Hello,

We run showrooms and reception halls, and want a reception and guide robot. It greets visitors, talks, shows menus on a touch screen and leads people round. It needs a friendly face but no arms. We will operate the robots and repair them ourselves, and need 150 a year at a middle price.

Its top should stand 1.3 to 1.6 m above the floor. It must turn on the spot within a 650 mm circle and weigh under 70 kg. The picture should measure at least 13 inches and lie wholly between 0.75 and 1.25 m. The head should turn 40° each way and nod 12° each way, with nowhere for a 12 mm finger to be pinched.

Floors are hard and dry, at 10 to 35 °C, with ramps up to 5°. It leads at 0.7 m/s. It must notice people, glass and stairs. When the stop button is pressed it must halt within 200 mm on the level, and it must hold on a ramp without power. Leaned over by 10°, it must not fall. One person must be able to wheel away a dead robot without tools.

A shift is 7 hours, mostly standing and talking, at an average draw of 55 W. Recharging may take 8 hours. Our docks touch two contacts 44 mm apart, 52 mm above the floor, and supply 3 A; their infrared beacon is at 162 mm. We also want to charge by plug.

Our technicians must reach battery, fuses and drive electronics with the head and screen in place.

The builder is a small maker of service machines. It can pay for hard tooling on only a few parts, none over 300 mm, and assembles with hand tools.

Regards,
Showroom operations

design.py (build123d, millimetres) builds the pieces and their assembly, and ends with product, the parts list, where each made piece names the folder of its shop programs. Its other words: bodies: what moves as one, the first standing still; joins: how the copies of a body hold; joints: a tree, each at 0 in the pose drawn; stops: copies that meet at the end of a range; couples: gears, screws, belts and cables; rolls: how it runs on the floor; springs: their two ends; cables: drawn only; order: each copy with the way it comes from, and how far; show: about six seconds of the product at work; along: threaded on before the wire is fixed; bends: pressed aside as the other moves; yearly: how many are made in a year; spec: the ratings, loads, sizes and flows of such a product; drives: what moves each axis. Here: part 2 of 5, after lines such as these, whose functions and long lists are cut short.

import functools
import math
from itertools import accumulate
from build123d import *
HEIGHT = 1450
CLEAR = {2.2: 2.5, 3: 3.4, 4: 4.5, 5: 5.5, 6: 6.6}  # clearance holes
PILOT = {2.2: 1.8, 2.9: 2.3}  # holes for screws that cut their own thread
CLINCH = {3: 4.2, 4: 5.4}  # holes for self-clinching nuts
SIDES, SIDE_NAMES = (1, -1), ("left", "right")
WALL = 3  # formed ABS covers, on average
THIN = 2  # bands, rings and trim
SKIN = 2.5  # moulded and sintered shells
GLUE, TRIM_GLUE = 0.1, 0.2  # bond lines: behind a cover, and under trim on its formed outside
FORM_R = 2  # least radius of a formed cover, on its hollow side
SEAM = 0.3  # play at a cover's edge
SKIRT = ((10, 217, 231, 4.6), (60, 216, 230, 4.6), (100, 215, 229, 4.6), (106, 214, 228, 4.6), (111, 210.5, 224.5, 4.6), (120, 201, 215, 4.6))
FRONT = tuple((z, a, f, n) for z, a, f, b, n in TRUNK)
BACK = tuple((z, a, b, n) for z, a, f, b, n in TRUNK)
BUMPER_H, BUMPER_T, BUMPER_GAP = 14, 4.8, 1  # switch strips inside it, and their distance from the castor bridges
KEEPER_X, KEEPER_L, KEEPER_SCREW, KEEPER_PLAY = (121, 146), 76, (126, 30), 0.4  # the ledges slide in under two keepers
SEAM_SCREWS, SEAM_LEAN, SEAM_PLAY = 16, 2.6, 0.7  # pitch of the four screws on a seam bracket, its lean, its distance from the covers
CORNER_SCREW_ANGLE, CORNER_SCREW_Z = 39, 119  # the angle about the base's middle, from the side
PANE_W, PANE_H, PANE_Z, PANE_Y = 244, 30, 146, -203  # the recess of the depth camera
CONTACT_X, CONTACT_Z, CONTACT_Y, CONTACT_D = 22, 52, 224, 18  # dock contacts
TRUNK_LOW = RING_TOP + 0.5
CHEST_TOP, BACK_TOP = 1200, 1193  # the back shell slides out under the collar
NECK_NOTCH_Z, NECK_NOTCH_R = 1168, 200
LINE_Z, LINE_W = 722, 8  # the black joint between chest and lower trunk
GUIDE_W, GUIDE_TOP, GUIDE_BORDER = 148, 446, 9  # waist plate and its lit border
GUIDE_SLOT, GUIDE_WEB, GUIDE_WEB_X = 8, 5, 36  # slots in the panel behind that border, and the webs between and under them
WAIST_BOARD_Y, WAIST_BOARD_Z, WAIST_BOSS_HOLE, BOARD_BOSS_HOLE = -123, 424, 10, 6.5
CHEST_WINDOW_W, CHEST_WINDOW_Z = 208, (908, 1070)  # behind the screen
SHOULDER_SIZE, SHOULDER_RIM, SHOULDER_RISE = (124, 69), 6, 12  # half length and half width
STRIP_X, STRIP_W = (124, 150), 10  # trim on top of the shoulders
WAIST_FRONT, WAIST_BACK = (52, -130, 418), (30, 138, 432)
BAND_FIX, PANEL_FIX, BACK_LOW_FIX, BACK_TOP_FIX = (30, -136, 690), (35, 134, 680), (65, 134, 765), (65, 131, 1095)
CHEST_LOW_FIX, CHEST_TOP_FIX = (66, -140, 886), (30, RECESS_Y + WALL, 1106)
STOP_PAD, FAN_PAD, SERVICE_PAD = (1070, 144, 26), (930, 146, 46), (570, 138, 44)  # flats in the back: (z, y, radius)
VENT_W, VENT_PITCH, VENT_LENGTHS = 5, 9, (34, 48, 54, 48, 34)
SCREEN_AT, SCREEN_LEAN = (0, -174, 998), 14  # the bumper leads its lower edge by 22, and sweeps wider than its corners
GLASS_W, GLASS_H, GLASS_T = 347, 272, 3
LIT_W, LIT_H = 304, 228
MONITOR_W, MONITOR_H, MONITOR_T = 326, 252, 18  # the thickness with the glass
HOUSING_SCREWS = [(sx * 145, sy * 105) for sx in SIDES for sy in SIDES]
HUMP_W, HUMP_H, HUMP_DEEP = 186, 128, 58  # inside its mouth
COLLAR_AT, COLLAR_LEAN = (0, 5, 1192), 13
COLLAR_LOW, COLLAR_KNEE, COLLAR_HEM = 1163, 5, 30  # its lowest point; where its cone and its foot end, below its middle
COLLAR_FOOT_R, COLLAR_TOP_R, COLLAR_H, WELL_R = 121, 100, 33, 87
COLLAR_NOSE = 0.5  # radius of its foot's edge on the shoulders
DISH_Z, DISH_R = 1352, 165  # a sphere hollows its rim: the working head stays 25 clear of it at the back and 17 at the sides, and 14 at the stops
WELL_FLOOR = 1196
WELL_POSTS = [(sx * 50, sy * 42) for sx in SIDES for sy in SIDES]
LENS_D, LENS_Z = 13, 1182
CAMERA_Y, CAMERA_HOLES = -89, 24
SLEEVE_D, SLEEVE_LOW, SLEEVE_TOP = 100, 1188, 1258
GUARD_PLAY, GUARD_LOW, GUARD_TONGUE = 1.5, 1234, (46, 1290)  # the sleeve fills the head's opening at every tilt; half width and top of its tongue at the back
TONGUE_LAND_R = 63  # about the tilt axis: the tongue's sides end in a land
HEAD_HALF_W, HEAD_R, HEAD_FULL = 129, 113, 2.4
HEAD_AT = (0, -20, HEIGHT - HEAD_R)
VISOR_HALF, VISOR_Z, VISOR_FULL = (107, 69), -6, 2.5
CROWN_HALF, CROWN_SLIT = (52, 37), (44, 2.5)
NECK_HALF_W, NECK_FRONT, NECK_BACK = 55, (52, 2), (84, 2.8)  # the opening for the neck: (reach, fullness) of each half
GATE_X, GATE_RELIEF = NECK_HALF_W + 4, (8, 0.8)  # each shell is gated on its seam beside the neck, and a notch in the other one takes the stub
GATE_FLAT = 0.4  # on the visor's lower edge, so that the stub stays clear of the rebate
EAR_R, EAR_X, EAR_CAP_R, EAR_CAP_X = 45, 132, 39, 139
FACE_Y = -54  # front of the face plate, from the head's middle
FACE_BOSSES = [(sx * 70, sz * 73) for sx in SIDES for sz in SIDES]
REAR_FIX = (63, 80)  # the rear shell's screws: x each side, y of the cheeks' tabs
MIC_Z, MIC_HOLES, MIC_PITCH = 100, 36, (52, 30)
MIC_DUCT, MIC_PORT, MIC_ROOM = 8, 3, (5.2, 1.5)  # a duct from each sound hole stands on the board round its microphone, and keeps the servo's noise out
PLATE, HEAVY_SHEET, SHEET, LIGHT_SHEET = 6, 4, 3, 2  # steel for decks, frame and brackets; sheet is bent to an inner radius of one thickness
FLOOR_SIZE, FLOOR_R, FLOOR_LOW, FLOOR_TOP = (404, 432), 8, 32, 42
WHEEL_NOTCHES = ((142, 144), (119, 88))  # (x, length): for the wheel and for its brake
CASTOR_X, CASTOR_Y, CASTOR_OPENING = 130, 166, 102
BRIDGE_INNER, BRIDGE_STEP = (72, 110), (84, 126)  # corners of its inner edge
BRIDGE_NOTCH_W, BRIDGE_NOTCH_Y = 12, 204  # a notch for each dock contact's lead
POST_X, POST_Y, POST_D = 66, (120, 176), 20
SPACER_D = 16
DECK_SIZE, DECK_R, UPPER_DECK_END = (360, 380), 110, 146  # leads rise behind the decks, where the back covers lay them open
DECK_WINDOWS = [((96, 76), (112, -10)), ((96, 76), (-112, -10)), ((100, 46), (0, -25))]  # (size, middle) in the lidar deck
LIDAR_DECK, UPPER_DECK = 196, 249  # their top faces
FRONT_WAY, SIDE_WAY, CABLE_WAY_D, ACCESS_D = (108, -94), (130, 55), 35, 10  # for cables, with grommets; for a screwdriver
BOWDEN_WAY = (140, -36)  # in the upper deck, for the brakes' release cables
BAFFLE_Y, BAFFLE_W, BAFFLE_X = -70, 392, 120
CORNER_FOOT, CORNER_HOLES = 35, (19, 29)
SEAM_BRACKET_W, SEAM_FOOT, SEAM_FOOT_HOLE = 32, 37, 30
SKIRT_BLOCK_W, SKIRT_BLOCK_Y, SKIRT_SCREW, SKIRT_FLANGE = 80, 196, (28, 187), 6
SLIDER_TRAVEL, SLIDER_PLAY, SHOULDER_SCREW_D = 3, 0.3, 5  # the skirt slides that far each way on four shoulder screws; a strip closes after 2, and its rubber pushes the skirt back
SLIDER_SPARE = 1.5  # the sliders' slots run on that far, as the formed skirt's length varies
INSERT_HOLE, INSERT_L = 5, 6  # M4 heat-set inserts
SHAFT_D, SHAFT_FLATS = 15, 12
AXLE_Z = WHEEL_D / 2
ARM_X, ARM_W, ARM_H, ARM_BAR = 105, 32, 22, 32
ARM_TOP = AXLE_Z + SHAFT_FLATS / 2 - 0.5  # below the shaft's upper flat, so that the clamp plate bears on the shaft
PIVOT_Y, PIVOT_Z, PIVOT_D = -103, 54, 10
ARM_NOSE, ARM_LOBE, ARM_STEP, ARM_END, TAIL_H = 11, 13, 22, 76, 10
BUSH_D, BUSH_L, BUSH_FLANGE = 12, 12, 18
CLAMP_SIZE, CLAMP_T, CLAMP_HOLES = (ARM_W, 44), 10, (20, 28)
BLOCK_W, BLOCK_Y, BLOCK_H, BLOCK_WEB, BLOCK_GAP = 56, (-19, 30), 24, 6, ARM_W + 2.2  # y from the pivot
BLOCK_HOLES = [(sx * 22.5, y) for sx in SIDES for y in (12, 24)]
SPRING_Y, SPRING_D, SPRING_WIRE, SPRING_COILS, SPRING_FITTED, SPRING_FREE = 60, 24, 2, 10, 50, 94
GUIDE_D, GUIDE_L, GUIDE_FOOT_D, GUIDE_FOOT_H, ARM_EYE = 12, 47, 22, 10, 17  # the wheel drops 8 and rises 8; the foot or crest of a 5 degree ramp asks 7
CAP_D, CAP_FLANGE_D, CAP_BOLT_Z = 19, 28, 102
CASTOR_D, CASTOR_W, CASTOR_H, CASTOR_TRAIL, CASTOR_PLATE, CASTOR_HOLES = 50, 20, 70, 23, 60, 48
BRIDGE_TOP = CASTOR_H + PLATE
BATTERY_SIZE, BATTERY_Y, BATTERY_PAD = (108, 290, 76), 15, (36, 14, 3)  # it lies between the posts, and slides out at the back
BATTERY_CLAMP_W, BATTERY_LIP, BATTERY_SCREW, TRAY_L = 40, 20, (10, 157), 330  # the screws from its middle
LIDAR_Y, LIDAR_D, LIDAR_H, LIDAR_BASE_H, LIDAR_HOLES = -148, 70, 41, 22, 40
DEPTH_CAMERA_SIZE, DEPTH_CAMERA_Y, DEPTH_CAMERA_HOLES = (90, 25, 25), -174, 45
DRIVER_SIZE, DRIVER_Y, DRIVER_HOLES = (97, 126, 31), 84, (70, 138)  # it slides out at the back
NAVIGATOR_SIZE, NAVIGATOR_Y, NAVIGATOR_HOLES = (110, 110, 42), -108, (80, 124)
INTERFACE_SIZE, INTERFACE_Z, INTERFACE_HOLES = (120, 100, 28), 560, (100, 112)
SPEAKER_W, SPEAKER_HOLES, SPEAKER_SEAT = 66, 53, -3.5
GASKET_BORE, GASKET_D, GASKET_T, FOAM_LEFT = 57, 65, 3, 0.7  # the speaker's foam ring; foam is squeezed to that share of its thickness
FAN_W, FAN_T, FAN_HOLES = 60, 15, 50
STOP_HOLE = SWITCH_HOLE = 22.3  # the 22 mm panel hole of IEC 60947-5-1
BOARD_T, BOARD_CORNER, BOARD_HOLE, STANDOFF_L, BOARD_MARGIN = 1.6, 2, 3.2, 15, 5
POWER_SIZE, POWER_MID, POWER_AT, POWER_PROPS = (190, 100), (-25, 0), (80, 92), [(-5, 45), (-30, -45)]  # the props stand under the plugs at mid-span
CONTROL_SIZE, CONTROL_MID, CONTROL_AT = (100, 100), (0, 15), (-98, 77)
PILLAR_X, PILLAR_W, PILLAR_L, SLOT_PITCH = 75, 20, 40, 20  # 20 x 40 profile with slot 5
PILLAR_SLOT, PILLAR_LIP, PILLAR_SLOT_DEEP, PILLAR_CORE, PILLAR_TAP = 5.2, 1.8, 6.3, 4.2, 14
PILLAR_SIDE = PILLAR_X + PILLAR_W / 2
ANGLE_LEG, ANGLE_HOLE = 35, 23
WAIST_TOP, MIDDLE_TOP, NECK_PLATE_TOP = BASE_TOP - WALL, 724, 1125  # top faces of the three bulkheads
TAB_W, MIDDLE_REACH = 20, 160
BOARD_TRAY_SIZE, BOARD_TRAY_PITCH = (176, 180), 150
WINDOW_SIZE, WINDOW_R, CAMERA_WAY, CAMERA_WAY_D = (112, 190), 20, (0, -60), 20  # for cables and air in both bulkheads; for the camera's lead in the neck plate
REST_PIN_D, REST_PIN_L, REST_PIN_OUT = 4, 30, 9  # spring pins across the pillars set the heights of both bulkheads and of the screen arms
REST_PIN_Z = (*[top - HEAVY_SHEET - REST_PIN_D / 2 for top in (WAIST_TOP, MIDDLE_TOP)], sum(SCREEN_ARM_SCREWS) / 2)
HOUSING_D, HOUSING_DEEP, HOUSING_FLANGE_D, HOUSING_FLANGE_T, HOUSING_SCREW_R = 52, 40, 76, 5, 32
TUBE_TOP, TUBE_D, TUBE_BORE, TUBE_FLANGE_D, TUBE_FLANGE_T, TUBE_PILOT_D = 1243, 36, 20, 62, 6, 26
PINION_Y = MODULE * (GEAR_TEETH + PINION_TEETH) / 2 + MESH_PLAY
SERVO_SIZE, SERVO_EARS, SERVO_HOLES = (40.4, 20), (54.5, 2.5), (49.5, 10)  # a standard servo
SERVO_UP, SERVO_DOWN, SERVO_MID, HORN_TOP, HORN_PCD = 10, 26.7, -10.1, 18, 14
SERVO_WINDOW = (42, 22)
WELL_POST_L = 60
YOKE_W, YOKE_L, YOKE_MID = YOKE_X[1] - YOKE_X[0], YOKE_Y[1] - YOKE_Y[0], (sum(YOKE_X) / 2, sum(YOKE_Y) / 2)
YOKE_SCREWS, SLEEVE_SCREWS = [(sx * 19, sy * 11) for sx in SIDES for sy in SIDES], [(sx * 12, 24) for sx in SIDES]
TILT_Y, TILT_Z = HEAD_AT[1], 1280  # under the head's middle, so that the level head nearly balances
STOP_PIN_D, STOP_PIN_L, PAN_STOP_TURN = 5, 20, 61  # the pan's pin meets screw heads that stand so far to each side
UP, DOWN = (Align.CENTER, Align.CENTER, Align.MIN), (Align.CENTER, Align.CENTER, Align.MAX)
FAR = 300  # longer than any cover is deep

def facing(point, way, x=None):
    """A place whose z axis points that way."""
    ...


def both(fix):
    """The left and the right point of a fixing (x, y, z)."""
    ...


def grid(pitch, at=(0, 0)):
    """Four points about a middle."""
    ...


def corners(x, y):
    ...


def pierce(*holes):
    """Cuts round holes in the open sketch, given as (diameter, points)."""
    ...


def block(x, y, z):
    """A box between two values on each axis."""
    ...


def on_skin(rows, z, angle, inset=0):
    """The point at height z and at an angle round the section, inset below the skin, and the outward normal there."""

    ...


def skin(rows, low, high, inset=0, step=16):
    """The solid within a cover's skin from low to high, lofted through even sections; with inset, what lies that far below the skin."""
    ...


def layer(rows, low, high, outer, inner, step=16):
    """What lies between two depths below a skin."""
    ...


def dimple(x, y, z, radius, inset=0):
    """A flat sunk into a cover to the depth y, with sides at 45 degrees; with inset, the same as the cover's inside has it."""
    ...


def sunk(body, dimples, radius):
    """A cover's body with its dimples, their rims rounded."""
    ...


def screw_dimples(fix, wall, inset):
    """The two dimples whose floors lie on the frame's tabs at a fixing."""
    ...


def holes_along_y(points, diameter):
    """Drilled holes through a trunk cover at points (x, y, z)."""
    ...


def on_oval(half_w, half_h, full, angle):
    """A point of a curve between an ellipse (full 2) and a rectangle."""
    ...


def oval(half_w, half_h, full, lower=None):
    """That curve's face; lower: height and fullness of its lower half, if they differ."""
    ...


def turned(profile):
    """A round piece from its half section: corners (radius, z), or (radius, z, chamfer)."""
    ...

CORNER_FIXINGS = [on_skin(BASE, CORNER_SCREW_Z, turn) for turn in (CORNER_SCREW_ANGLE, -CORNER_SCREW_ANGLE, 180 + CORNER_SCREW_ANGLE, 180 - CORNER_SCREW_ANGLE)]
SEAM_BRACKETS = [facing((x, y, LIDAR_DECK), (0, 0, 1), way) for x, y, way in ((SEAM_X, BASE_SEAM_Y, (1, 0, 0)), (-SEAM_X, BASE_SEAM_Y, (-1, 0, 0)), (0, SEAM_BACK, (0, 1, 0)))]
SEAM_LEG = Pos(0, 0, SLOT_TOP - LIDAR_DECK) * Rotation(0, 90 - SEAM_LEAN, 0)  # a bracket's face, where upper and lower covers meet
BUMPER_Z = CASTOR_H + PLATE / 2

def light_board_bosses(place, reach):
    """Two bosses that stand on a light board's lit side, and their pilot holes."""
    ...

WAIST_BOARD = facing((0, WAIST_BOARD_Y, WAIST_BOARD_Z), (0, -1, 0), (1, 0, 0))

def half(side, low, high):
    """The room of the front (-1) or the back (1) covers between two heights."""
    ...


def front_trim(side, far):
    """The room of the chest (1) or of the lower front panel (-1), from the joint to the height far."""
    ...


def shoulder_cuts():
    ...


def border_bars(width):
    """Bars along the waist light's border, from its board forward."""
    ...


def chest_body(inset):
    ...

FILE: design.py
def make_chest_shell():
    with BuildPart() as shell:
        add(chest_body(0))
        add(chest_body(WALL), mode=Mode.SUBTRACT)
        add(front_trim(1, CHEST_TOP), mode=Mode.INTERSECT)
        with BuildSketch(Plane.XZ):
            with Locations((0, NECK_NOTCH_Z + NECK_NOTCH_R)):
                Circle(NECK_NOTCH_R)
            with Locations((0, sum(CHEST_WINDOW_Z) / 2)):
                RectangleRounded(CHEST_WINDOW_W, CHEST_WINDOW_Z[1] - CHEST_WINDOW_Z[0], 16)
        extrude(amount=FAR, mode=Mode.SUBTRACT)
        add(shoulder_cuts(), mode=Mode.SUBTRACT)
        add(holes_along_y(both(CHEST_LOW_FIX) + both(CHEST_TOP_FIX), CLEAR[4]), mode=Mode.SUBTRACT)
    return shell.part


def back_body(inset):
    flats = [*screw_dimples(BACK_LOW_FIX, WALL, inset), *screw_dimples(BACK_TOP_FIX, WALL, inset), *[dimple(0, y, z, radius, inset) for z, y, radius in (STOP_PAD, FAN_PAD)]]
    return sunk(skin(BACK, LINE_Z - 4 - inset, BACK_TOP + 4 + inset, inset, 13), flats, FORM_R + WALL - inset)


def vents():
    """The fan's slots: (x of each end, z)."""
    return [((length - VENT_W) / 2, FAN_PAD[0] + (k - len(VENT_LENGTHS) // 2) * VENT_PITCH) for k, length in enumerate(VENT_LENGTHS)]


def make_back_shell():
    with BuildPart() as shell:
        add(back_body(0))
        add(back_body(WALL), mode=Mode.SUBTRACT)
        add(half(1, LINE_Z + LINE_W / 2, BACK_TOP), mode=Mode.INTERSECT)
        add(shoulder_cuts(), mode=Mode.SUBTRACT)
        with BuildSketch(Plane.XZ):
            for x, z in vents():
                with Locations((0, z)):
                    SlotCenterToCenter(2 * x, VENT_W)
        extrude(amount=-FAR, mode=Mode.SUBTRACT)
        fan_holes = [(sx * FAN_HOLES / 2, FAN_PAD[1], FAN_PAD[0] + sz * FAN_HOLES / 2) for sx in SIDES for sz in SIDES]
        add(holes_along_y(both(BACK_LOW_FIX) + both(BACK_TOP_FIX) + fan_holes, CLEAR[4]), mode=Mode.SUBTRACT)
        add(holes_along_y([(0, STOP_PAD[1], STOP_PAD[0])], STOP_HOLE), mode=Mode.SUBTRACT)
    return shell.part


def waist_patch(border, outer, inner):
    """A layer on the front panel within the waist plate's outline."""
    with BuildPart() as patch:
        with BuildSketch(Plane.XZ):
            with Locations((0, GUIDE_TOP - border)):
                RectangleRounded(GUIDE_W - 2 * border, FAR, 4 - border / 4, align=(Align.CENTER, Align.MAX))
        extrude(amount=FAR)
        split(bisect_by=Plane.XY.offset(TRUNK_LOW))
        add(layer(FRONT, TRUNK_LOW - 4, LINE_Z + 4, outer, inner), mode=Mode.INTERSECT)
    return patch.part


def make_waist_light_guide():
    """Three ribs reach through the panel to the LEDs, take their light in at the edge and spread it along the frosted border."""
    bosses, pilots = light_board_bosses(WAIST_BOARD, 40)
    with BuildPart() as guide:
        add([border_bars(GUIDE_SLOT - 2 * SEAM), *bosses])
        add(skin(FRONT, TRUNK_LOW, GUIDE_TOP, -1), mode=Mode.INTERSECT)
        add(waist_patch(0, -GLUE - THIN, -GLUE))
        add(pilots + holes_along_y(both(WAIST_FRONT), WAIST_BOSS_HOLE), mode=Mode.SUBTRACT)
    return guide.part


def make_waist_plate():
    under = -2 * GLUE - THIN
    with BuildPart() as plate:
        with Locations(*[facing(point, (0, -1, 0)) for point in both(WAIST_FRONT)]):  # bosses, which the waist bulkhead is screwed to
            Cylinder(WAIST_BOSS_HOLE / 2 - SEAM, 40, align=UP)
            Cylinder(INSERT_HOLE / 2, INSERT_L + 3, align=UP, mode=Mode.SUBTRACT)
        add(skin(FRONT, TRUNK_LOW, GUIDE_TOP, under - 1), mode=Mode.INTERSECT)
        add(waist_patch(GUIDE_BORDER, under - THIN, under))
    return plate.part


def make_shoulder_rim():
    with BuildPart() as rim:
        with BuildSketch():
            Ellipse(SHOULDER_SIZE[1], SHOULDER_SIZE[0])
            Ellipse(SHOULDER_SIZE[1] - 17, SHOULDER_SIZE[0] - 17, mode=Mode.SUBTRACT)
        extrude(amount=THIN)
    return rim.part


def shoulder_dome(inset):
    """The cap of a long ellipsoid that rises from the shoulder's rim."""
    length, width = (1.05 * (size - SHOULDER_RIM) for size in SHOULDER_SIZE)  # it runs out beyond the cover's edge
    radius = (width**2 + SHOULDER_RISE**2) / (2 * SHOULDER_RISE)
    with BuildPart() as dome:
        with BuildSketch(Plane((0, 0, SHOULDER_RISE - radius), x_dir=(0, 1, 0), z_dir=(1, 0, 0)).rotated((0, -30, 0))):
            Ellipse(radius * length / width - inset, radius - inset)
            Rectangle(2 * length + 20, radius + 10, align=(Align.CENTER, Align.MIN), mode=Mode.INTERSECT)
        revolve(axis=Axis((0, 0, SHOULDER_RISE - radius), (0, 1, 0)), revolution_arc=60)
    return dome.part


def make_shoulder_cover():
    with BuildPart() as cover:
        with BuildSketch():
            Ellipse(SHOULDER_SIZE[1] - SHOULDER_RIM, SHOULDER_SIZE[0] - SHOULDER_RIM)
        extrude(amount=2 * SHOULDER_RISE)
        add(shoulder_dome(0), mode=Mode.INTERSECT)
        add(shoulder_dome(SKIN), mode=Mode.SUBTRACT)
        with BuildSketch(Plane.XY.offset(SPEAKER_SEAT)):  # the speaker's bosses
            with GridLocations(SPEAKER_HOLES, SPEAKER_HOLES, 2, 2):
                Circle(3.4)
        add(extrude(amount=20, mode=Mode.PRIVATE) & shoulder_dome(1))
        with BuildSketch(Plane.XY.offset(SPEAKER_SEAT)):
            with GridLocations(SPEAKER_HOLES, SPEAKER_HOLES, 2, 2):
                Circle(PILOT[2.9] / 2)
        extrude(amount=9.5, mode=Mode.SUBTRACT)
        with BuildSketch(Plane.XY.offset(SPEAKER_SEAT + FOAM_LEFT * GASKET_T)):  # a ring seals on the speaker's gasket, so that the cone's front reaches only the slots
            Circle(GASKET_D / 2 - 0.5)
            Circle(GASKET_BORE / 2 + 0.5, mode=Mode.SUBTRACT)
        add(extrude(amount=20, mode=Mode.PRIVATE) & shoulder_dome(1))
        with BuildSketch():  # sound slots
            for k, length in enumerate((24, 38, 46, 50, 46, 38, 24)):
                with Locations((0, 7 * (k - 3))):
                    SlotOverall(length, 3)
        extrude(amount=2 * SHOULDER_RISE, mode=Mode.SUBTRACT)
    return cover.part


def make_speaker_gasket():
    with BuildPart() as gasket:
        with BuildSketch():
            Circle(GASKET_D / 2)
            Circle(GASKET_BORE / 2, mode=Mode.SUBTRACT)
        extrude(amount=GASKET_T)
    return gasket.part


@functools.cache
def make_left_shoulder_strip():
    with BuildPart() as strip:
        add(layer(BACK, 1165, 1200, -TRIM_GLUE - 1.5, -TRIM_GLUE, 6))
        with BuildSketch():
            with Locations((sum(STRIP_X) / 2, 0)):
                RectangleRounded(STRIP_X[1] - STRIP_X[0], STRIP_W, 2)
        extrude(amount=HEIGHT, mode=Mode.INTERSECT)
    return strip.part


def make_right_shoulder_strip():
    with BuildPart() as strip:
        add(make_left_shoulder_strip())
        mirror(about=Plane.YZ, mode=Mode.REPLACE)
    return strip.part


# ---------------------------------------------------------------- screen (z toward the viewer, 0 on the glass)

SCREEN = Location(SCREEN_AT, (90 - SCREEN_LEAN, 0, 0))


def housing_body(inset):
    """The tray behind the glass with its hump, which reaches into the chest."""
    wall = WALL - inset
    with BuildPart() as body:
        for z, grow in ((inset, 0.5 + inset / 30), (-MONITOR_T - wall, -0.2)):
            with BuildSketch(Plane.XY.offset(z)):
                RectangleRounded(GLASS_W + 2 * (grow + wall), GLASS_H + 2 * (grow + wall), 5 + wall)
        loft(ruled=True)
        fillet(body.edges().group_by(Axis.Z)[0], 4 + wall)
        for z, grow in ((-MONITOR_T + 1, 2), (-HUMP_DEEP - 2 * inset, -inset / 10)):
            with BuildSketch(Plane.XY.offset(z)):
                RectangleRounded(HUMP_W + 2 * (grow + wall), HUMP_H + 2 * (grow + wall), 6 + wall)
        loft(ruled=True)
        fillet([e for e in body.edges() if abs(e.center().Z + MONITOR_T + wall) < 0.01 and abs(e.center().X) < HUMP_W * 0.6 and abs(e.center().Y) < HUMP_H * 0.6], 3 + inset)
    return body.part


def make_screen_housing():
    with BuildPart() as housing:
        add(housing_body(0))
        add(housing_body(WALL), mode=Mode.SUBTRACT)
        with Locations(*[(x, y, -MONITOR_T) for x, y in HOUSING_SCREWS]):
            Cylinder(CLEAR[4] / 2, 4 * WALL, mode=Mode.SUBTRACT)
    return housing.part


def make_touch_monitor():
    with BuildPart() as monitor:
        with BuildSketch():
            RectangleRounded(GLASS_W, GLASS_H, 5)
        extrude(amount=-GLASS_T)
        Box(MONITOR_W, MONITOR_H, MONITOR_T, align=DOWN)
        Box(LIT_W, LIT_H, GLASS_T, align=DOWN, mode=Mode.SUBTRACT)
        with Locations(*[(x, y, -MONITOR_T) for x, y in MONITOR_HOLES]):
            Cylinder(2, 8, align=UP, mode=Mode.SUBTRACT)
    return monitor.part


def make_touch_monitor_panel():
    with BuildPart() as panel:
        Box(LIT_W, LIT_H, GLASS_T, align=DOWN)
    return panel.part


# ---------------------------------------------------------------- collar and neck covers

COLLAR = Location(COLLAR_AT, (COLLAR_LEAN, 0, 0))
COLLAR_CAMERA = facing((0, CAMERA_Y, LENS_Z), (0, -1, 0), (1, 0, 0))


def collar_dish(inset):
    """The room that the collar's rim leaves to the head and to a finger."""
    return COLLAR.inverse() * Solid.make_sphere(DISH_R + inset, Plane((0, 0, DISH_Z), x_dir=(0, 0, 1), z_dir=(1, 0, 0)))


def collar_cone(inset):
    """The collar's cone on a foot that runs down into the shoulders."""
    slope = (COLLAR_FOOT_R - COLLAR_TOP_R) / COLLAR_H
    radius = lambda h: COLLAR_FOOT_R - slope * h - inset * math.hypot(1, slope)
    low, knee, top = -COLLAR_HEM - inset, -COLLAR_KNEE - inset * math.tan(math.atan(slope) / 2), COLLAR_H - inset
    with BuildPart() as cone:
        with BuildSketch(Plane.XZ.rotated((0, 0, -90))) as section:
            Polygon((0, low), (radius(knee), low), (radius(knee), knee), (radius(top), top), (0, top), align=None)
            fillet(section.vertices().sort_by_distance((radius(knee), knee, 0))[0], 8 - inset)
            fillet(section.vertices().sort_by_distance((radius(top), top, 0))[0], 3.5 - inset)
        revolve(axis=Axis.Z)
        add(collar_dish(inset), mode=Mode.SUBTRACT)
        if not inset:
            fillet(cone.faces().filter_by(GeomType.SPHERE).edges(), SKIN)
    return cone.part


def make_collar():
    inward = COLLAR.inverse()
    feet = [Plane(inward * COLLAR_CAMERA * Pos(side * CAMERA_HOLES / 2, 0, 0)) for side in SIDES]
    with BuildPart() as collar:
        add(collar_cone(0))
        add(collar_cone(SKIN), mode=Mode.SUBTRACT)
        Cylinder(WELL_R, FAR, mode=Mode.SUBTRACT)
        split(bisect_by=Plane(inward * Pos(0, 0, COLLAR_LOW)))
        add(inward * (skin(FRONT, 1140, 1216, -SEAM, 8) & block((-FAR, FAR), (-FAR, 1), (0, HEIGHT))), mode=Mode.SUBTRACT)  # its foot follows the shoulders
        add(inward * block((-FAR, FAR), (-1, FAR), (0, BACK_TOP + 2 * SEAM)), mode=Mode.SUBTRACT)  # and ends just above the back shell
        foot, outside = collar.faces().filter_by(GeomType.BSPLINE).sort_by(Axis.Y)[0], collar.faces().sort_by(SortBy.AREA)[-1]
        fillet([edge for edge in foot.edges() if edge in outside.edges()], COLLAR_NOSE)  # a nose in place of a feather edge
        add([Solid.make_cylinder(2.75, 30, foot) & collar_cone(1) for foot in feet])  # the camera's bosses
        add([Solid.make_cylinder(PILOT[2.2] / 2, 7, foot) for foot in feet], mode=Mode.SUBTRACT)
        with Locations(inward * COLLAR_CAMERA):
            Cylinder(LENS_D / 2 + 0.25, 30, align=UP, mode=Mode.SUBTRACT)
    return collar.part


def make_neck_well():
    """The dark dish inside the collar; z = 0 on its floor."""
    lean = Pos(0, 0, -WELL_FLOOR) * COLLAR
    rim = COLLAR_H - SKIN - GLUE
    with BuildPart() as well:
        add(lean * (ring(2 * WELL_R, 2 * (WELL_R + 7), rim + 40, -40) - collar_dish(SKIN + GLUE)))
        add(lean * (ring(2 * (WELL_R + THIN), FAR, rim - THIN + 41, -41) - collar_dish(SKIN + GLUE + THIN)), mode=Mode.SUBTRACT)  # this leaves a flange, which is bonded under the rim
        add((lean * Solid.make_cylinder(WELL_R + 1, 100, Plane.XY.offset(-50))) & block((-FAR, FAR), (-FAR, FAR), (-2 * SKIN, 0)))
        split(bisect_by=Plane.XY.offset(-SKIN))
        with Locations(*[(x, y, 0) for x, y in WELL_POSTS]):
            Cylinder(5, WELL_FLOOR - NECK_PLATE_TOP - WELL_POST_L, align=DOWN)
            Cylinder(CLEAR[4] / 2, 40, mode=Mode.SUBTRACT)
        Cylinder(SLEEVE_D / 2 + 1.5, 20, mode=Mode.SUBTRACT)
    return well.part


def neck_guard(reach, full, inset, start, swing):
    """What lies just inside the path that one half of the head's opening takes about the tilt axis; start and swing in degrees from straight down."""
    gap, profile = GUARD_PLAY + inset, []
    for angle in range(0, 181, 15):
        x, y, _ = on_oval(NECK_HALF_W - gap, reach - gap, full, angle)
        girth = (HEAD_R - SKIN - gap) * (1 - abs(x / (HEAD_HALF_W - SKIN - gap)) ** HEAD_FULL) ** (1 / HEAD_FULL)
        profile.append((x, -math.hypot(y, HEAD_AT[2] - math.sqrt(girth**2 - y**2) - TILT_Z)))
    with BuildPart() as guard:
        with BuildSketch(Plane.XZ.rotated((start, 0, 0))):
            with BuildLine():
                for first, middle, last in zip(profile[::2], profile[1::2], profile[2::2]):
                    ThreePointArc(first, middle, last)
                Polyline(profile[0], (profile[0][0], 0), (profile[-1][0], 0), profile[-1])
            make_face()
        revolve(axis=Axis.X, revolution_arc=swing)
    return Pos(0, TILT_Y, TILT_Z - TUBE_TOP) * guard.part


def sleeve_body(inset):
    with BuildPart() as body:
        add(neck_guard(*NECK_BACK, inset, 0, 120))
        split(bisect_by=Plane.XY.offset(GUARD_LOW + inset - TUBE_TOP))
        add(neck_guard(*NECK_FRONT, inset, -120, 120))
        with Locations((0, 0, SLEEVE_LOW - TUBE_TOP - inset)):
            Cylinder(SLEEVE_D / 2 - inset, SLEEVE_TOP - SLEEVE_LOW, align=UP)
    return body.part


def make_neck_sleeve():
    """z = 0 on the neck tube's flange. Inside the head it swells to a guard, so that no finger gets into the opening."""
    half_w, top = GUARD_TONGUE
    with BuildPart() as sleeve:
        add(sleeve_body(0))
        add(sleeve_body(THIN), mode=Mode.SUBTRACT)
        with BuildSketch():  # the floor that the yoke stands in
            Circle(FAR / 2)
            with Locations(YOKE_MID):
                Rectangle(YOKE_W + 1, YOKE_L + 1, mode=Mode.SUBTRACT)
            pierce((CLEAR[4], SLEEVE_SCREWS))
        add(extrude(amount=WALL, mode=Mode.PRIVATE) & sleeve_body(THIN / 2))
        land = Solid.make_cylinder(TONGUE_LAND_R, FAR, Plane((-FAR / 2, TILT_Y, TILT_Z - TUBE_TOP), z_dir=(1, 0, 0)))
        tongue = block((-half_w, half_w), (0, FAR), (0, top - TUBE_TOP)) - land
        add(block((-FAR, FAR), (-FAR, FAR), (SLEEVE_TOP - TUBE_TOP, FAR)) - tongue, mode=Mode.SUBTRACT)
    return sleeve.part


# ---------------------------------------------------------------- head covers (about the head's middle)

HEAD = Location(HEAD_AT)
VISOR_LEDGE = THIN + GLUE  # depth of the rebate that the visor lies in


@functools.cache
def head_body(inset):
    """The head within its skin."""
    points = []
    for k in range(31):
        c, s = math.cos(math.radians(15 + 5 * k)), math.sin(math.radians(15 + 5 * k))
        reach = (abs(c) ** HEAD_FULL + s**HEAD_FULL) ** (-1 / HEAD_FULL)
        normal = Vector(math.copysign(abs(c) ** (HEAD_FULL - 1), c) / HEAD_HALF_W, s ** (HEAD_FULL - 1) / HEAD_R).normalized()
        points.append(Vector(HEAD_HALF_W * c * reach, HEAD_R * s * reach) - normal * inset)
    with BuildPart() as body:
        with BuildSketch(Plane.XY.rotated((45, 0, 0))):
            with BuildLine():
                Spline(*points)
                Polyline(points[0], (points[0].X, 0), (points[-1].X, 0), points[-1])
            make_face()
        revolve(axis=Axis.X)
    return body.part


def visor_prism(grow):
    return Solid.extrude(Plane.XZ.offset(40) * Pos(0, VISOR_Z) * oval(VISOR_HALF[0] + grow, VISOR_HALF[1] + grow, VISOR_FULL), (0, -100, 0))


def visor_outline():
    """The visor's own outline, with the flat for its gate."""
    return visor_prism(0) & block((-FAR, FAR), (-FAR, 0), (VISOR_Z - VISOR_HALF[1] + GATE_FLAT, FAR))


def crown_prism(grow):
    return Solid.extrude(Pos(0, 0, 80) * oval(CROWN_HALF[0] + grow, CROWN_HALF[1] + grow, 2), (0, 0, 50))


def head_openings():
    """The openings on the seam: crown, ears and neck."""
    neck = Solid.extrude(Pos(0, 0, -50) * oval(NECK_HALF_W, *NECK_BACK, NECK_FRONT), (0, 0, -80))
    return [crown_prism(0.5), neck, *[Solid.make_cylinder(EAR_R + SEAM, 40, Plane((side * 105, 0, 0), z_dir=(side, 0, 0))) for side in SIDES]]


def gate_relief(way):
    """The notch in the seam of the face (-1) or the rear (1) shell."""
    length, depth = GATE_RELIEF
    end = NECK_HALF_W + length
    with BuildPart() as notch:
        with BuildSketch(Plane.XY.offset(-90)):
            Polygon((0, 0), (0, way * depth), (-way * end, way * depth), (-way * (end + depth), 0), align=None)
        extrude(amount=40, dir=(0, 0, -1))
    return notch.part


def face_shell_inside():
    """What stands on the face shell's inside: the ledge behind the visor and the face plate's bosses."""
    ledge = (head_body(1) - head_body(VISOR_LEDGE + THIN)) & visor_prism(THIN)
    bosses = [Solid.make_cone(2.9, 3.4, 30, Plane((x, FACE_Y, z), z_dir=(0, -1, 0))) & head_body(1.2) for x, z in FACE_BOSSES]
    return [ledge, *bosses]


def face_shell_pilots():
    return [Solid.make_cylinder(PILOT[2.9] / 2, 9, Plane((x, FACE_Y, z), z_dir=(0, -1, 0))) for x, z in FACE_BOSSES]


def face_shell_outside():
    """The visor's rebate and window."""
    return [visor_prism(SEAM) - head_body(VISOR_LEDGE), visor_prism(-4)]


def make_face_shell():
    with BuildPart() as shell:
        add(head_body(0))
        add(head_body(SKIN), mode=Mode.SUBTRACT)
        split(bisect_by=Plane.XZ)
        add(face_shell_inside())
        for cut in face_shell_outside() + face_shell_pilots() + head_openings() + [gate_relief(-1)]:
            add(cut, mode=Mode.SUBTRACT)
    return shell.part


def rear_shell_inside():
    return [Solid.make_cone(5.3, 5.8, 30, Plane((x, y, 0), z_dir=(0, 1, 0))) & head_body(1.2) for x, y in both(REAR_FIX)]


def rear_shell_outside():
    """The wells and holes of its two screws."""
    wells = [Solid.make_cone(3.2, 3.7, 30, Plane((x, y + SKIN, 0), z_dir=(0, 1, 0))) for x, y in both(REAR_FIX)]
    return wells + [Solid.make_cylinder(CLEAR[3] / 2, SKIN, Plane((x, y, 0), z_dir=(0, 1, 0))) for x, y in both(REAR_FIX)]


def make_rear_head_shell():
    with BuildPart() as shell:
        add(Rotation(180, 0, 0) * head_body(0))
        add(Rotation(180, 0, 0) * head_body(SKIN), mode=Mode.SUBTRACT)
        split(bisect_by=Plane.XZ, keep=Keep.BOTTOM)
        add(rear_shell_inside())
        for cut in rear_shell_outside() + head_openings() + [gate_relief(1)]:
            add(cut, mode=Mode.SUBTRACT)
    return shell.part


def make_visor():
    with BuildPart() as visor:
        add(head_body(0))
        add(head_body(THIN), mode=Mode.SUBTRACT)
        add(visor_outline(), mode=Mode.INTERSECT)
    return visor.part


def make_crown():
    with BuildPart() as crown:
        add((head_body(0) - head_body(SKIN + 0.5)) & crown_prism(-0.5))
        add(((head_body(SKIN + GLUE) - head_body(SKIN + GLUE + THIN)) & crown_prism(5)) - crown_prism(-4))
        slit = block((-CROWN_SLIT[0] / 2, CROWN_SLIT[0] / 2), (-FAR, 0), (0, FAR))  # the vent slit along its front edge
        add((crown_prism(0) & slit) - crown_prism(-0.5 - CROWN_SLIT[1]), mode=Mode.SUBTRACT)
        with BuildSketch(Plane.XY.offset(MIC_Z + BOARD_T)):  # the microphone board's bosses and ducts
            with Locations((MIC_HOLES / 2, 0), (-MIC_HOLES / 2, 0)):
                Circle(2.75)
            with GridLocations(*MIC_PITCH, 2, 2):
                Circle(MIC_DUCT / 2)
        add(extrude(amount=20, mode=Mode.PRIVATE) & head_body(1))
        with Locations((MIC_HOLES / 2, 0, MIC_Z + BOARD_T), (-MIC_HOLES / 2, 0, MIC_Z + BOARD_T)):
            Cylinder(PILOT[2.2] / 2, 7, align=UP, mode=Mode.SUBTRACT)
        with Locations((0, 0, MIC_Z + BOARD_T)):  # sound holes
            with GridLocations(*MIC_PITCH, 2, 2):
                Cylinder(MIC_PORT / 2, 30, align=UP, mode=Mode.SUBTRACT)
                Cylinder(MIC_ROOM[0] / 2, MIC_ROOM[1], align=UP, mode=Mode.SUBTRACT)
    return crown.part


EARS = [HEAD * facing((0, 0, 0), (side, 0, 0), (0, side, 0)) for side in SIDES]


def make_ear_pod():
    """About the ears' axis, z = 0 at the head's middle."""
    along = Rotation(0, -90, 0)
    seat = EAR_X - 1.5
    with BuildPart() as pod:
        add(along * (head_body(SKIN + GLUE) - head_body(SKIN + GLUE + THIN)))  # the flange behind the shells
        with Locations((0, 0, 100)):
            Cylinder(EAR_R + 5, 40, align=UP, mode=Mode.INTERSECT)
            Cylinder(EAR_R - 1, 40, align=UP, mode=Mode.SUBTRACT)
        add(turned([(EAR_R - SKIN, 118.5), (EAR_R, 118.5), (EAR_R, EAR_X, 3), (EAR_CAP_R + SEAM, EAR_X), (EAR_CAP_R + SEAM, seat), (EAR_CAP_R - 6, seat), (EAR_CAP_R - 6, seat - THIN), (EAR_R - SKIN, seat - THIN)]))
    return pod.part


def make_ear_cap():
    seat, edge = EAR_X - 1.5 + GLUE, EAR_CAP_X - 3
    with BuildPart() as cap:
        with BuildSketch(Plane.XZ):
            with BuildLine():
                Polyline((0, EAR_CAP_X - THIN), (EAR_CAP_R - WALL, edge - THIN), (EAR_CAP_R - WALL, seat), (EAR_CAP_R, seat), (EAR_CAP_R, edge))
                TangentArc((0, EAR_CAP_X), (EAR_CAP_R, edge), tangent=(1, 0))
                Line((0, EAR_CAP_X), (0, EAR_CAP_X - THIN))
            make_face()
        revolve(axis=Axis.Z)
    return cap.part


# ---------------------------------------------------------------- sheet metal


def folded(path, t, width):
    """A strip of sheet, width along y, bent along a path of (x, z) on its middle plane."""
    with BuildPart() as strip:
        with BuildSketch(Plane.XZ):
            with BuildLine():
                FilletPolyline(*path, radius=1.5 * t)
            trace(line_width=t)
        extrude(amount=width / 2, both=True)
    return strip.part


def flange(corner, out, up, width, height, t):
    """A leg bent square from a sheet that ends about 2 t short of the corner, where the outer faces of both would meet."""
    return Plane(corner, x_dir=out, z_dir=up) * folded([(-2 * t - 1.5, t / 2), (-t / 2, t / 2), (-t / 2, height)], t, width)


def board_holes(size, at=(0, 0)):
    return grid([side - 2 * BOARD_MARGIN for side in size], at)


POWER_HOLES, CONTROL_HOLES = board_holes(POWER_SIZE, POWER_MID) + POWER_PROPS, board_holes(CONTROL_SIZE, CONTROL_MID)


def plan_of(place, x=0, y=0):
    """Where a point of a placed piece lies, seen from above."""
    return tuple((place * Pos(x, y)).position)[:2]


# ---------------------------------------------------------------- chassis

INNER_POSTS, OUTER_POSTS = (corners(POST_X, y) for y in POST_Y)
POSTS = INNER_POSTS + OUTER_POSTS
CASTORS = corners(CASTOR_X, CASTOR_Y)
UPPER_WAYS = both(FRONT_WAY) + both(BOWDEN_WAY)
LOWER_WAYS = both(FRONT_WAY) + both(SIDE_WAY)
BLOCK_SCREWS = [(side * ARM_X + x, PIVOT_Y + y) for side in SIDES for x, y in BLOCK_HOLES]
SPRINGS = both((ARM_X, SPRING_Y))
FRONT_CLAMP_SCREWS, REAR_CLAMP_SCREWS = (both((BATTERY_SCREW[0], BATTERY_Y + way * BATTERY_SCREW[1])) for way in (-1, 1))
DRIVER_SCREWS = grid(DRIVER_HOLES, (0, DRIVER_Y))
CORNER_BRACKETS = [facing((point.X, point.Y, BRIDGE_TOP), (0, 0, 1), (normal.X, normal.Y, 0)) * Pos(-WALL - 0.25, 0, 0) for point, normal in CORNER_FIXINGS]
CORNER_FOOT_SCREWS = [plan_of(place, -back) for place in CORNER_BRACKETS for back in CORNER_HOLES]
SEAM_FOOT_HOLES = [(-SEAM_FOOT_HOLE, way * SEAM_SCREWS / 2) for way in SIDES]
SEAM_FOOT_SCREWS = [plan_of(place, *hole) for place in SEAM_BRACKETS for hole in SEAM_FOOT_HOLES]
CAMERA_FOOT_SCREWS = both((DEPTH_CAMERA_HOLES / 2, DEPTH_CAMERA_Y - 16))
BAFFLE_SCREWS = both((BAFFLE_X, BAFFLE_Y + 14))

PILLAR_ENDS = corners(PILLAR_X, SLOT_PITCH / 2)
ANGLE_FEET = corners(PILLAR_SIDE + ANGLE_HOLE, SLOT_PITCH / 2)
STANDOFFS = [plan_of(Pos(*at), *hole) for at, holes in ((POWER_AT, POWER_HOLES), (CONTROL_AT, CONTROL_HOLES)) for hole in holes]


def make_floor_plate():
    with BuildPart() as plate:
        with BuildSketch() as plan:
            Rectangle(*FLOOR_SIZE)
            with Locations(*[(x + math.copysign(FAR - CASTOR_OPENING, x) / 2, y + math.copysign(FAR - CASTOR_OPENING, y) / 2) for x, y in CASTORS]):
                RectangleRounded(FAR, FAR, CASTOR_OPENING / 2, mode=Mode.SUBTRACT)  # the castors swing in its corners
            for x, length in WHEEL_NOTCHES:
                with Locations(*both((x + 50, 0))):
                    RectangleRounded(100, length, FLOOR_R, mode=Mode.SUBTRACT)
            fillet([v for v in plan.vertices() if abs(v.X) == FLOOR_SIZE[0] / 2 or abs(v.Y) == FLOOR_SIZE[1] / 2], FLOOR_R)
            with Locations(*[(0, way * (SKIRT_BLOCK_Y + 20)) for way in SIDES]):
                RectangleRounded(SKIRT_BLOCK_W + 4, 40, 1, mode=Mode.SUBTRACT)
            pierce((CLEAR[6], POSTS), (5, BLOCK_SCREWS), (4, corners(*SKIRT_SCREW)), (6, SPRINGS))
        extrude(amount=FLOOR_TOP - FLOOR_LOW)
    return plate.part


def make_castor_bridge():
    """The rear one; the front one is the same turned round. Its outer edge follows the bumper strip."""
    rear = lambda points: [(x, abs(y)) for x, y in points]
    edge = [tuple(on_skin(SKIRT, BUMPER_Z, turn, WALL + GLUE + BUMPER_T + BUMPER_GAP)[0])[:2] for turn in range(20, 91, 5)]
    with BuildPart() as bridge:
        with BuildSketch():
            with BuildLine():
                for first, middle, last in zip(edge[::2], edge[1::2], edge[2::2]):
                    ThreePointArc(first, middle, last)
                Polyline(edge[0], (0, 0), edge[-1])
            make_face()
            Polygon((0, BRIDGE_INNER[1]), BRIDGE_INNER, BRIDGE_STEP, (FAR, BRIDGE_STEP[1]), (FAR, FAR), (0, FAR), align=None, mode=Mode.INTERSECT)
            with Locations((CONTACT_X, BRIDGE_NOTCH_Y)):
                RectangleRounded(BRIDGE_NOTCH_W, FAR, 3, align=(Align.CENTER, Align.MIN), mode=Mode.SUBTRACT)
            mirror(about=Plane.YZ)
            castors = [hole for at in both((CASTOR_X, CASTOR_Y)) for hole in grid((CASTOR_HOLES, CASTOR_HOLES), at)]
            pierce((CLEAR[6], [(x, y) for x, y in POSTS if y > 0]), (6, castors), (5, rear(FRONT_CLAMP_SCREWS + REAR_CLAMP_SCREWS)),
                   (4, [(x, y) for x, y in CORNER_FOOT_SCREWS if y > 0] + rear(CAMERA_FOOT_SCREWS)))
        extrude(amount=PLATE)
    return bridge.part


def sleeve_profile(d, length):
    return [(CLEAR[6] / 2, 0), (d / 2, 0, 0.5), (d / 2, length, 0.5), (CLEAR[6] / 2, length)]


def make_bridge_spacer():
    return turned(sleeve_profile(SPACER_D, CASTOR_H - FLOOR_TOP))


def make_deck_spacer():
    return turned(sleeve_profile(SPACER_D, UPPER_DECK - PLATE - LIDAR_DECK))


POST_L, POST_TAP, POST_DRILL = LIDAR_DECK - PLATE - BRIDGE_TOP, 14, 18


def make_post():
    point = 2.5 / math.tan(math.radians(59))
    hole = [(0, POST_DRILL + point), (2.5, POST_DRILL), (2.5, POST_TAP), (3, POST_TAP), (3, 0)]
    return turned([*hole, (POST_D / 2, 0, 0.5), (POST_D / 2, POST_L, 0.5), *[(r, POST_L - z) for r, z in hole[::-1]]])


def make_lidar_deck():
    with BuildPart() as deck:
        with BuildSketch():
            RectangleRounded(*DECK_SIZE, DECK_R)
            for size, at in DECK_WINDOWS:
                with Locations(at):
                    RectangleRounded(*size, 12, mode=Mode.SUBTRACT)
            pierce((CABLE_WAY_D, LOWER_WAYS), (ACCESS_D, REAR_CLAMP_SCREWS), (CLEAR[6], POSTS), (CLEAR[3], grid((LIDAR_HOLES, LIDAR_HOLES), (0, LIDAR_Y))),
                   (4, DRIVER_SCREWS + BAFFLE_SCREWS + SEAM_FOOT_SCREWS))
        extrude(amount=PLATE)
    return deck.part


def make_upper_deck():
    with BuildPart() as deck:
        with BuildSketch() as plan:
            with Locations((0, UPPER_DECK_END)):
                Rectangle(DECK_SIZE[0], DECK_SIZE[1] / 2 + UPPER_DECK_END, align=(Align.CENTER, Align.MAX))
            fillet(plan.vertices().group_by(Axis.Y)[0], DECK_R)
            fillet(plan.vertices().group_by(Axis.Y)[-1], 36)
            pierce((CABLE_WAY_D, UPPER_WAYS), (ACCESS_D, [(x, y) for x, y in DRIVER_SCREWS if y < DRIVER_Y]), (CLEAR[6], INNER_POSTS), (CLEAR[5], PILLAR_ENDS), (5, ANGLE_FEET),
                   (4, grid(NAVIGATOR_HOLES, (0, NAVIGATOR_Y))), (3, STANDOFFS))
        extrude(amount=PLATE)
    return deck.part


def make_slot_baffle():
    """The black wall that closes the lidar's slot at the back."""
    t = LIGHT_SHEET
    with BuildPart() as baffle:
        add(Rotation(0, 0, 90) * folded([(22, t / 2), (t / 2, t / 2), (t / 2, UPPER_DECK - PLATE - LIDAR_DECK - 1)], t, BAFFLE_W))
        with Locations(*[(x, y - BAFFLE_Y, t) for x, y in BAFFLE_SCREWS]):
            Hole(CLEAR[4] / 2)
    return baffle.part


def make_corner_bracket():
    t, screw = HEAVY_SHEET, CORNER_SCREW_Z - BRIDGE_TOP
    with BuildPart() as bracket:
        add(folded([(-CORNER_FOOT, t / 2), (-t / 2, t / 2), (-t / 2, screw + 6)], t, 12))
        with Locations(*[(-back, 0, t) for back in CORNER_HOLES]):
            Hole(CLEAR[4] / 2)
        with Locations(facing((0, 0, screw), (1, 0, 0))):
            Hole(2)
    return bracket.part


def make_seam_bracket():
    """It stands on the lidar deck, behind the meeting edges of the base's covers."""
    t, slope = HEAVY_SHEET, math.tan(math.radians(SEAM_LEAN))
    top = (SEAM_LEG * Pos(-SEAM_SCREWS / 2 - 5.5, 0, -t / 2)).position
    with BuildPart() as bracket:
        add(folded([(-SEAM_FOOT, t / 2), (top.X + (top.Z - t / 2) * slope, t / 2), (top.X, top.Z)], t, SEAM_BRACKET_W))
        with Locations(*[(x, y, t) for x, y in SEAM_FOOT_HOLES]):
            Hole(CLEAR[4] / 2)
        with Locations(*[SEAM_LEG * Pos(*at) for at in grid((SEAM_SCREWS, SEAM_SCREWS))]):
            Hole(2, t + 1)
    return bracket.part


def make_camera_bracket():
    t, screw = LIGHT_SHEET, PANE_Z - BRIDGE_TOP
    with BuildPart() as bracket:
        add(Rotation(0, 0, 90) * folded([(-24, t / 2), (t / 2, t / 2), (t / 2, screw + 10)], t, DEPTH_CAMERA_HOLES + 16))
        with Locations(*[(x, y - DEPTH_CAMERA_Y, t) for x, y in CAMERA_FOOT_SCREWS]):
            Hole(CLEAR[4] / 2)
        add(holes_along_y(both((DEPTH_CAMERA_HOLES / 2, 0, screw)), CLEAR[3]), mode=Mode.SUBTRACT)
    return bracket.part


def make_skirt_slider():
    """It is bonded in the skirt, and its flange slides on two shoulder screws under the floor plate. At the end of its travel it butts in the plate's notch."""
    x, wall, top = (-SKIRT_BLOCK_W / 2, SKIRT_BLOCK_W / 2), CONTACT_Y - 5, CONTACT_Z + 12
    back, low = SKIRT_BLOCK_Y + SLIDER_TRAVEL, FLOOR_LOW - SLIDER_PLAY
    with BuildPart() as piece:
        add([block(x, (y, FAR), (low, z)) for y, z in ((back, FLOOR_TOP), (wall, top))])
        with BuildSketch(*[Plane.YZ.offset(side) for side in (x[0] + 1.5, 0, x[1] - 1.5)]):  # ribs
            Polygon((back, FLOOR_TOP), (wall, FLOOR_TOP), (wall, top), align=None)
        extrude(amount=1.5, both=True)
        add(skin(SKIRT, FLOOR_LOW - 4, top + 4, WALL + GLUE), mode=Mode.INTERSECT)
        add(block(x, (SKIRT_SCREW[1] - 10, SKIRT_BLOCK_Y + 12), (FLOOR_LOW - SKIRT_FLANGE, low)))
        with BuildSketch(Plane.XY.offset(FLOOR_LOW)):
            with Locations(*both(SKIRT_SCREW)):
                SlotCenterToCenter(2 * (SLIDER_TRAVEL + SLIDER_SPARE), SHOULDER_SCREW_D + 2 * SLIDER_PLAY, 90)
        extrude(amount=-SKIRT_FLANGE, mode=Mode.SUBTRACT)
    return piece.part


def make_skirt_block():
    """The slider at the back, which carries the dock contacts."""
    with BuildPart() as piece:
        add(make_skirt_slider())
        with Locations(*[facing(point, (0, 1, 0)) for point in both((CONTACT_X, CONTACT_Y, CONTACT_Z))]):
            Cylinder(CONTACT_D / 2 + 0.5, 10, align=UP, mode=Mode.SUBTRACT)
            Cylinder(CLEAR[5] / 2, 12, mode=Mode.SUBTRACT)
    return piece.part


CONTACT_STUD, CONTACT_H = 16, 7


def make_dock_contact():
    return turned([(0, -CONTACT_STUD), (2.5, -CONTACT_STUD, 0.5), (2.5, -3), (1.9, -3), (1.9, 0), (CONTACT_D / 2, 0), (CONTACT_D / 2, CONTACT_H, 1), (0, CONTACT_H)])


def make_battery_tray():
    """It lies across both castor bridges."""
    with BuildPart() as tray:
        with BuildSketch():
            RectangleRounded(BATTERY_SIZE[0], TRAY_L, 6)
            pierce((CLEAR[5], corners(*BATTERY_SCREW)))
        extrude(amount=LIGHT_SHEET)
    return tray.part


def make_battery_clamp():
    """The rear one, about the battery's middle; z = 0 on the tray."""
    t = LIGHT_SHEET
    web, lip = BATTERY_SIZE[1] / 2 + 0.5 + t / 2, BATTERY_SIZE[2] + FOAM_LEFT * BATTERY_PAD[2] + t / 2  # the lip squeezes the pad
    with BuildPart() as clamp:
        add(Rotation(0, 0, 90) * folded([(TRAY_L / 2, t / 2), (web, t / 2), (web, lip), (BATTERY_SIZE[1] / 2 - BATTERY_LIP, lip)], t, BATTERY_CLAMP_W))
        with Locations(*both((*BATTERY_SCREW, t))):
            Hole(CLEAR[5] / 2, t)
    return clamp.part


def make_battery_pad():
    with BuildPart() as pad:
        with BuildSketch():
            RectangleRounded(*BATTERY_PAD[:2], 3)
        extrude(amount=BATTERY_PAD[2])
    return pad.part


# ---------------------------------------------------------------- suspension

ARM_LENGTH, ARM_AXLE = ARM_NOSE + ARM_END - PIVOT_Y, -PIVOT_Y
ARM_BACK = ARM_TOP - PIVOT_Z  # its top face, from the pivot
TAIL_LOW = ARM_BACK - TAIL_H
SHAFT_FLOOR = AXLE_Z - SHAFT_FLATS / 2 - PIVOT_Z


def make_swing_arm():
    """About its pivot; y runs back to the spring."""
    with BuildPart() as arm:
        add(block((-ARM_W / 2, ARM_W / 2), (-ARM_NOSE, ARM_LENGTH - ARM_NOSE), (ARM_BACK - ARM_BAR, ARM_BACK)))
        with Locations((0, ARM_AXLE, SHAFT_FLOOR)):  # the seat of the motor's shaft
            Box(ARM_W, SHAFT_D + 0.1, ARM_H, align=UP, mode=Mode.SUBTRACT)
        for start, thick in ((ARM_LOBE, ARM_H), (ARM_AXLE + ARM_STEP, TAIL_H)):  # two steps, which clear the floor plate as it drops
            add(block((-ARM_W, ARM_W), (start, ARM_LENGTH), (-ARM_BAR, ARM_BACK - thick)), mode=Mode.SUBTRACT)
        with BuildSketch():
            with Locations(*grid(CLAMP_HOLES, (0, ARM_AXLE))):
                Circle(2.5)
            with Locations((0, ARM_AXLE + SPRING_Y)):
                Circle(ARM_EYE / 2)
        extrude(amount=ARM_BAR, both=True, mode=Mode.SUBTRACT)
        with Locations(*[facing((side * ARM_W / 2, 0, 0), (side, 0, 0)) for side in SIDES]):
            CounterSinkHole(BUSH_D / 2, BUSH_D / 2 + 0.4, ARM_W, 90)
    return arm.part


def make_clamp_plate():
    with BuildPart() as plate:
        with BuildSketch():
            RectangleRounded(*CLAMP_SIZE, 4)
            pierce((CLEAR[5], grid(CLAMP_HOLES)))
        extrude(amount=CLAMP_T)
    return plate.part


def make_pivot_block():
    """A fork that lies on the floor plate with its web ahead of the arm; y = 0 at the pivot."""
    with BuildPart() as fork:
        add(block((-BLOCK_W / 2, BLOCK_W / 2), BLOCK_Y, (0, BLOCK_H)))
        add(block((-BLOCK_GAP / 2, BLOCK_GAP / 2), (BLOCK_Y[0] + BLOCK_WEB, FAR), (0, BLOCK_H)), mode=Mode.SUBTRACT)
        with Locations(*[(x, y, BLOCK_H) for x, y in BLOCK_HOLES]):
            Hole(CLEAR[5] / 2)
        with Locations(*[facing((side * BLOCK_W / 2, 0, PIVOT_Z - FLOOR_TOP), (side, 0, 0)) for side in SIDES]):
            CounterSinkHole(PIVOT_D / 2, PIVOT_D / 2 + 0.4, BLOCK_W, 90)
    return fork.part


PIN_GROOVE = BLOCK_W + 0.2


def make_pivot_pin():
    r = (PIVOT_D - 0.04) / 2  # the groove takes an E-clip DIN 6799, 8
    return turned([(0, -3), (7, -3, 0.5), (7, 0), (r, 0), (r, PIN_GROOVE), (4, PIN_GROOVE), (4, PIN_GROOVE + 1.05), (r, PIN_GROOVE + 1.05), (r, PIN_GROOVE + 3.5, 0.6), (0, PIN_GROOVE + 3.5)])


def make_spring_guide():
    """Its foot ends the arm's droop."""
    return turned([(CLEAR[6] / 2, 0), (GUIDE_FOOT_D / 2, 0), (GUIDE_FOOT_D / 2, GUIDE_FOOT_H), (GUIDE_D / 2, GUIDE_FOOT_H), (GUIDE_D / 2, GUIDE_L, 0.3), (CLEAR[6] / 2, GUIDE_L)])


CAP_L = ARM_TOP + SPRING_FITTED - FLOOR_TOP - GUIDE_L
CAP_SEAT = CAP_BOLT_Z - FLOOR_TOP - GUIDE_L


def make_spring_cap():
    """Its spigot guides the spring and ends the arm's rise."""
    return turned([(CLEAR[6] / 2, 0), (CAP_D / 2, 0), (CAP_D / 2, CAP_L), (CAP_FLANGE_D / 2, CAP_L), (CAP_FLANGE_D / 2, CAP_L + 4, 0.5), (5.5, CAP_L + 4), (5.5, CAP_SEAT), (CLEAR[6] / 2, CAP_SEAT)])


def make_suspension_spring():
    return ring(SPRING_D - 2 * SPRING_WIRE, SPRING_D, SPRING_FITTED)


def arm_meets(y, z, face):
    """The arm's angle at which its face, that far above the pivot, meets an edge at (y, z)."""
    dy, dz = y - PIVOT_Y, z - PIVOT_Z
    return round(math.degrees(math.atan2(dz, dy) - math.asin(face / math.hypot(dy, dz))), 2)


DROOP = arm_meets(SPRING_Y + GUIDE_FOOT_D / 2, FLOOR_TOP + GUIDE_FOOT_H, TAIL_LOW)
BUMP = arm_meets(SPRING_Y + CAP_D / 2, FLOOR_TOP + GUIDE_L, ARM_BACK)


# ---------------------------------------------------------------- column

PILLAR_H = NECK_PLATE_TOP - HEAVY_SHEET - UPPER_DECK


def pillar_section():
    mouth, lip, deep = PILLAR_SLOT / 2, PILLAR_LIP, PILLAR_SLOT_DEEP
    slot = [(-1, mouth), (lip, mouth), (lip, 5.5), (lip + 1.6, 5.5), (deep, 2.6)]
    faces = [Location((side * PILLAR_W / 2, way * SLOT_PITCH / 2), 90 + 90 * side) for side in SIDES for way in SIDES] + [Location((0, way * PILLAR_L / 2), -90 * way) for way in SIDES]
    with BuildSketch() as section:
        RectangleRounded(PILLAR_W, PILLAR_L, 1.5)
        with Locations(*faces):
            Polygon(*[(x, -y) for x, y in slot], *slot[::-1], align=None, mode=Mode.SUBTRACT)
        Polygon((-8, -2.6), (-2.6, -6), (2.6, -6), (8, -2.6), (8, 2.6), (2.6, 6), (-2.6, 6), (-8, 2.6), align=None, mode=Mode.SUBTRACT)
        pierce((PILLAR_CORE, [(0, way * SLOT_PITCH / 2) for way in SIDES]))
    return section.sketch


def make_pillar():
    with BuildPart() as pillar:
        extrude(pillar_section(), PILLAR_H)
        with Locations(*[(0, way * SLOT_PITCH / 2, z) for way in SIDES for z in (0, PILLAR_H)]):
            Cylinder(2.5, 2 * PILLAR_TAP, mode=Mode.SUBTRACT)
        with Locations(*[facing((PILLAR_W / 2, 0, z - UPPER_DECK), (1, 0, 0)) for z in REST_PIN_Z]):
            Hole(REST_PIN_D / 2, PILLAR_W)
    return pillar.part


def make_pillar_angle():
    t = SHEET
    with BuildPart() as angle:
        add(folded([(ANGLE_LEG, t / 2), (t / 2, t / 2), (t / 2, ANGLE_LEG)], t, PILLAR_L))
        for way in SIDES:
            with Locations((ANGLE_HOLE, way * SLOT_PITCH / 2, t), facing((t, way * SLOT_PITCH / 2, ANGLE_HOLE), (1, 0, 0))):
                Hole(CLEAR[5] / 2)
    return angle.part


def bulkhead(top, reach, fixings, windows, holes):
    """A plate across the trunk, z = 0 on its top, with a tab for each screw of the covers. fixings: ((x, y, z), the tab's hole)."""
    t = HEAVY_SHEET
    edges = [(max(fix[0] for fix, _ in fixings if fix[1] * way > 0) + TAB_W / 2 + 2, max(fix[1] * way for fix, _ in fixings) - 2 * t - 1) for way in SIDES]
    outline = [(edges[1][0], -edges[1][1]), (reach, -45), (reach, 45), edges[0]]
    with BuildPart() as plate:
        with BuildSketch() as plan:
            Polygon(*outline, *[(-x, y) for x, y in outline[::-1]], align=None)
            fillet([v for v in plan.vertices() if abs(abs(v.X) - reach) < 0.1], 20)
            for size, radius, points in windows:
                with Locations(*points):
                    RectangleRounded(*size, radius, mode=Mode.SUBTRACT)
            pierce(*holes)
        extrude(amount=-t)
        for fix, hole in fixings:
            for x, y, z in both(fix):
                rise = math.copysign(1, z - top)
                root = -t if rise > 0 else 0
                add(flange((x, y, root), (0, y, 0), (0, 0, rise), TAB_W, abs(z - top - root) + 9, t))
                add(holes_along_y([(x, y, z - top)], hole), mode=Mode.SUBTRACT)
    return plate.part


PILLAR_WINDOWS = ((PILLAR_W + 3, PILLAR_L + 3), 1, both((PILLAR_X, 0)))
CABLE_WINDOW = (WINDOW_SIZE, WINDOW_R, [(0, 0)])
PAN_SERVO = Location((0, PINION_Y, NECK_PLATE_TOP), (0, 0, -90))
HOUSING_SCREW_AT = [(HOUSING_SCREW_R * math.cos(math.radians(turn)), HOUSING_SCREW_R * math.sin(math.radians(turn))) for turn in (90, 270 - PAN_STOP_TURN, 270 + PAN_STOP_TURN)]
SERVO_EAR_HOLES = grid(SERVO_HOLES, (SERVO_MID, 0))


def make_waist_bulkhead():
    return bulkhead(WAIST_TOP, 152, [(WAIST_FRONT, CLEAR[4]), (WAIST_BACK, 4)], [PILLAR_WINDOWS, CABLE_WINDOW], [(CLEAR[5], ANGLE_FEET), (4, corners(*KEEPER_SCREW))])


def make_middle_bulkhead():
    return bulkhead(MIDDLE_TOP, MIDDLE_REACH, [(BAND_FIX, 4), (PANEL_FIX, 4), (BACK_LOW_FIX, 4)], [PILLAR_WINDOWS, CABLE_WINDOW], [(CLEAR[5], ANGLE_FEET)])


def make_neck_plate():
    windows = [(SERVO_WINDOW[::-1], 1, [plan_of(PAN_SERVO, SERVO_MID)])]
    tapped = HOUSING_SCREW_AT + WELL_POSTS + [plan_of(PAN_SERVO, *hole) for hole in SERVO_EAR_HOLES]
    return bulkhead(NECK_PLATE_TOP, 120, [(CHEST_TOP_FIX, 4), (BACK_TOP_FIX, 4)], windows, [(HOUSING_D + 0.3, [(0, 0)]), (CAMERA_WAY_D, [CAMERA_WAY]), (CLEAR[5], PILLAR_ENDS), (4, tapped)])


def make_board_tray():
    with BuildPart() as tray:
        with BuildSketch():
            RectangleRounded(*BOARD_TRAY_SIZE, 8)
            RectangleRounded(90, 70, 12, mode=Mode.SUBTRACT)
            pierce((CLEAR[5], grid((2 * PILLAR_X, BOARD_TRAY_PITCH))), (CLINCH[4], grid(INTERFACE_HOLES)))
        extrude(amount=SHEET)
    return tray.part
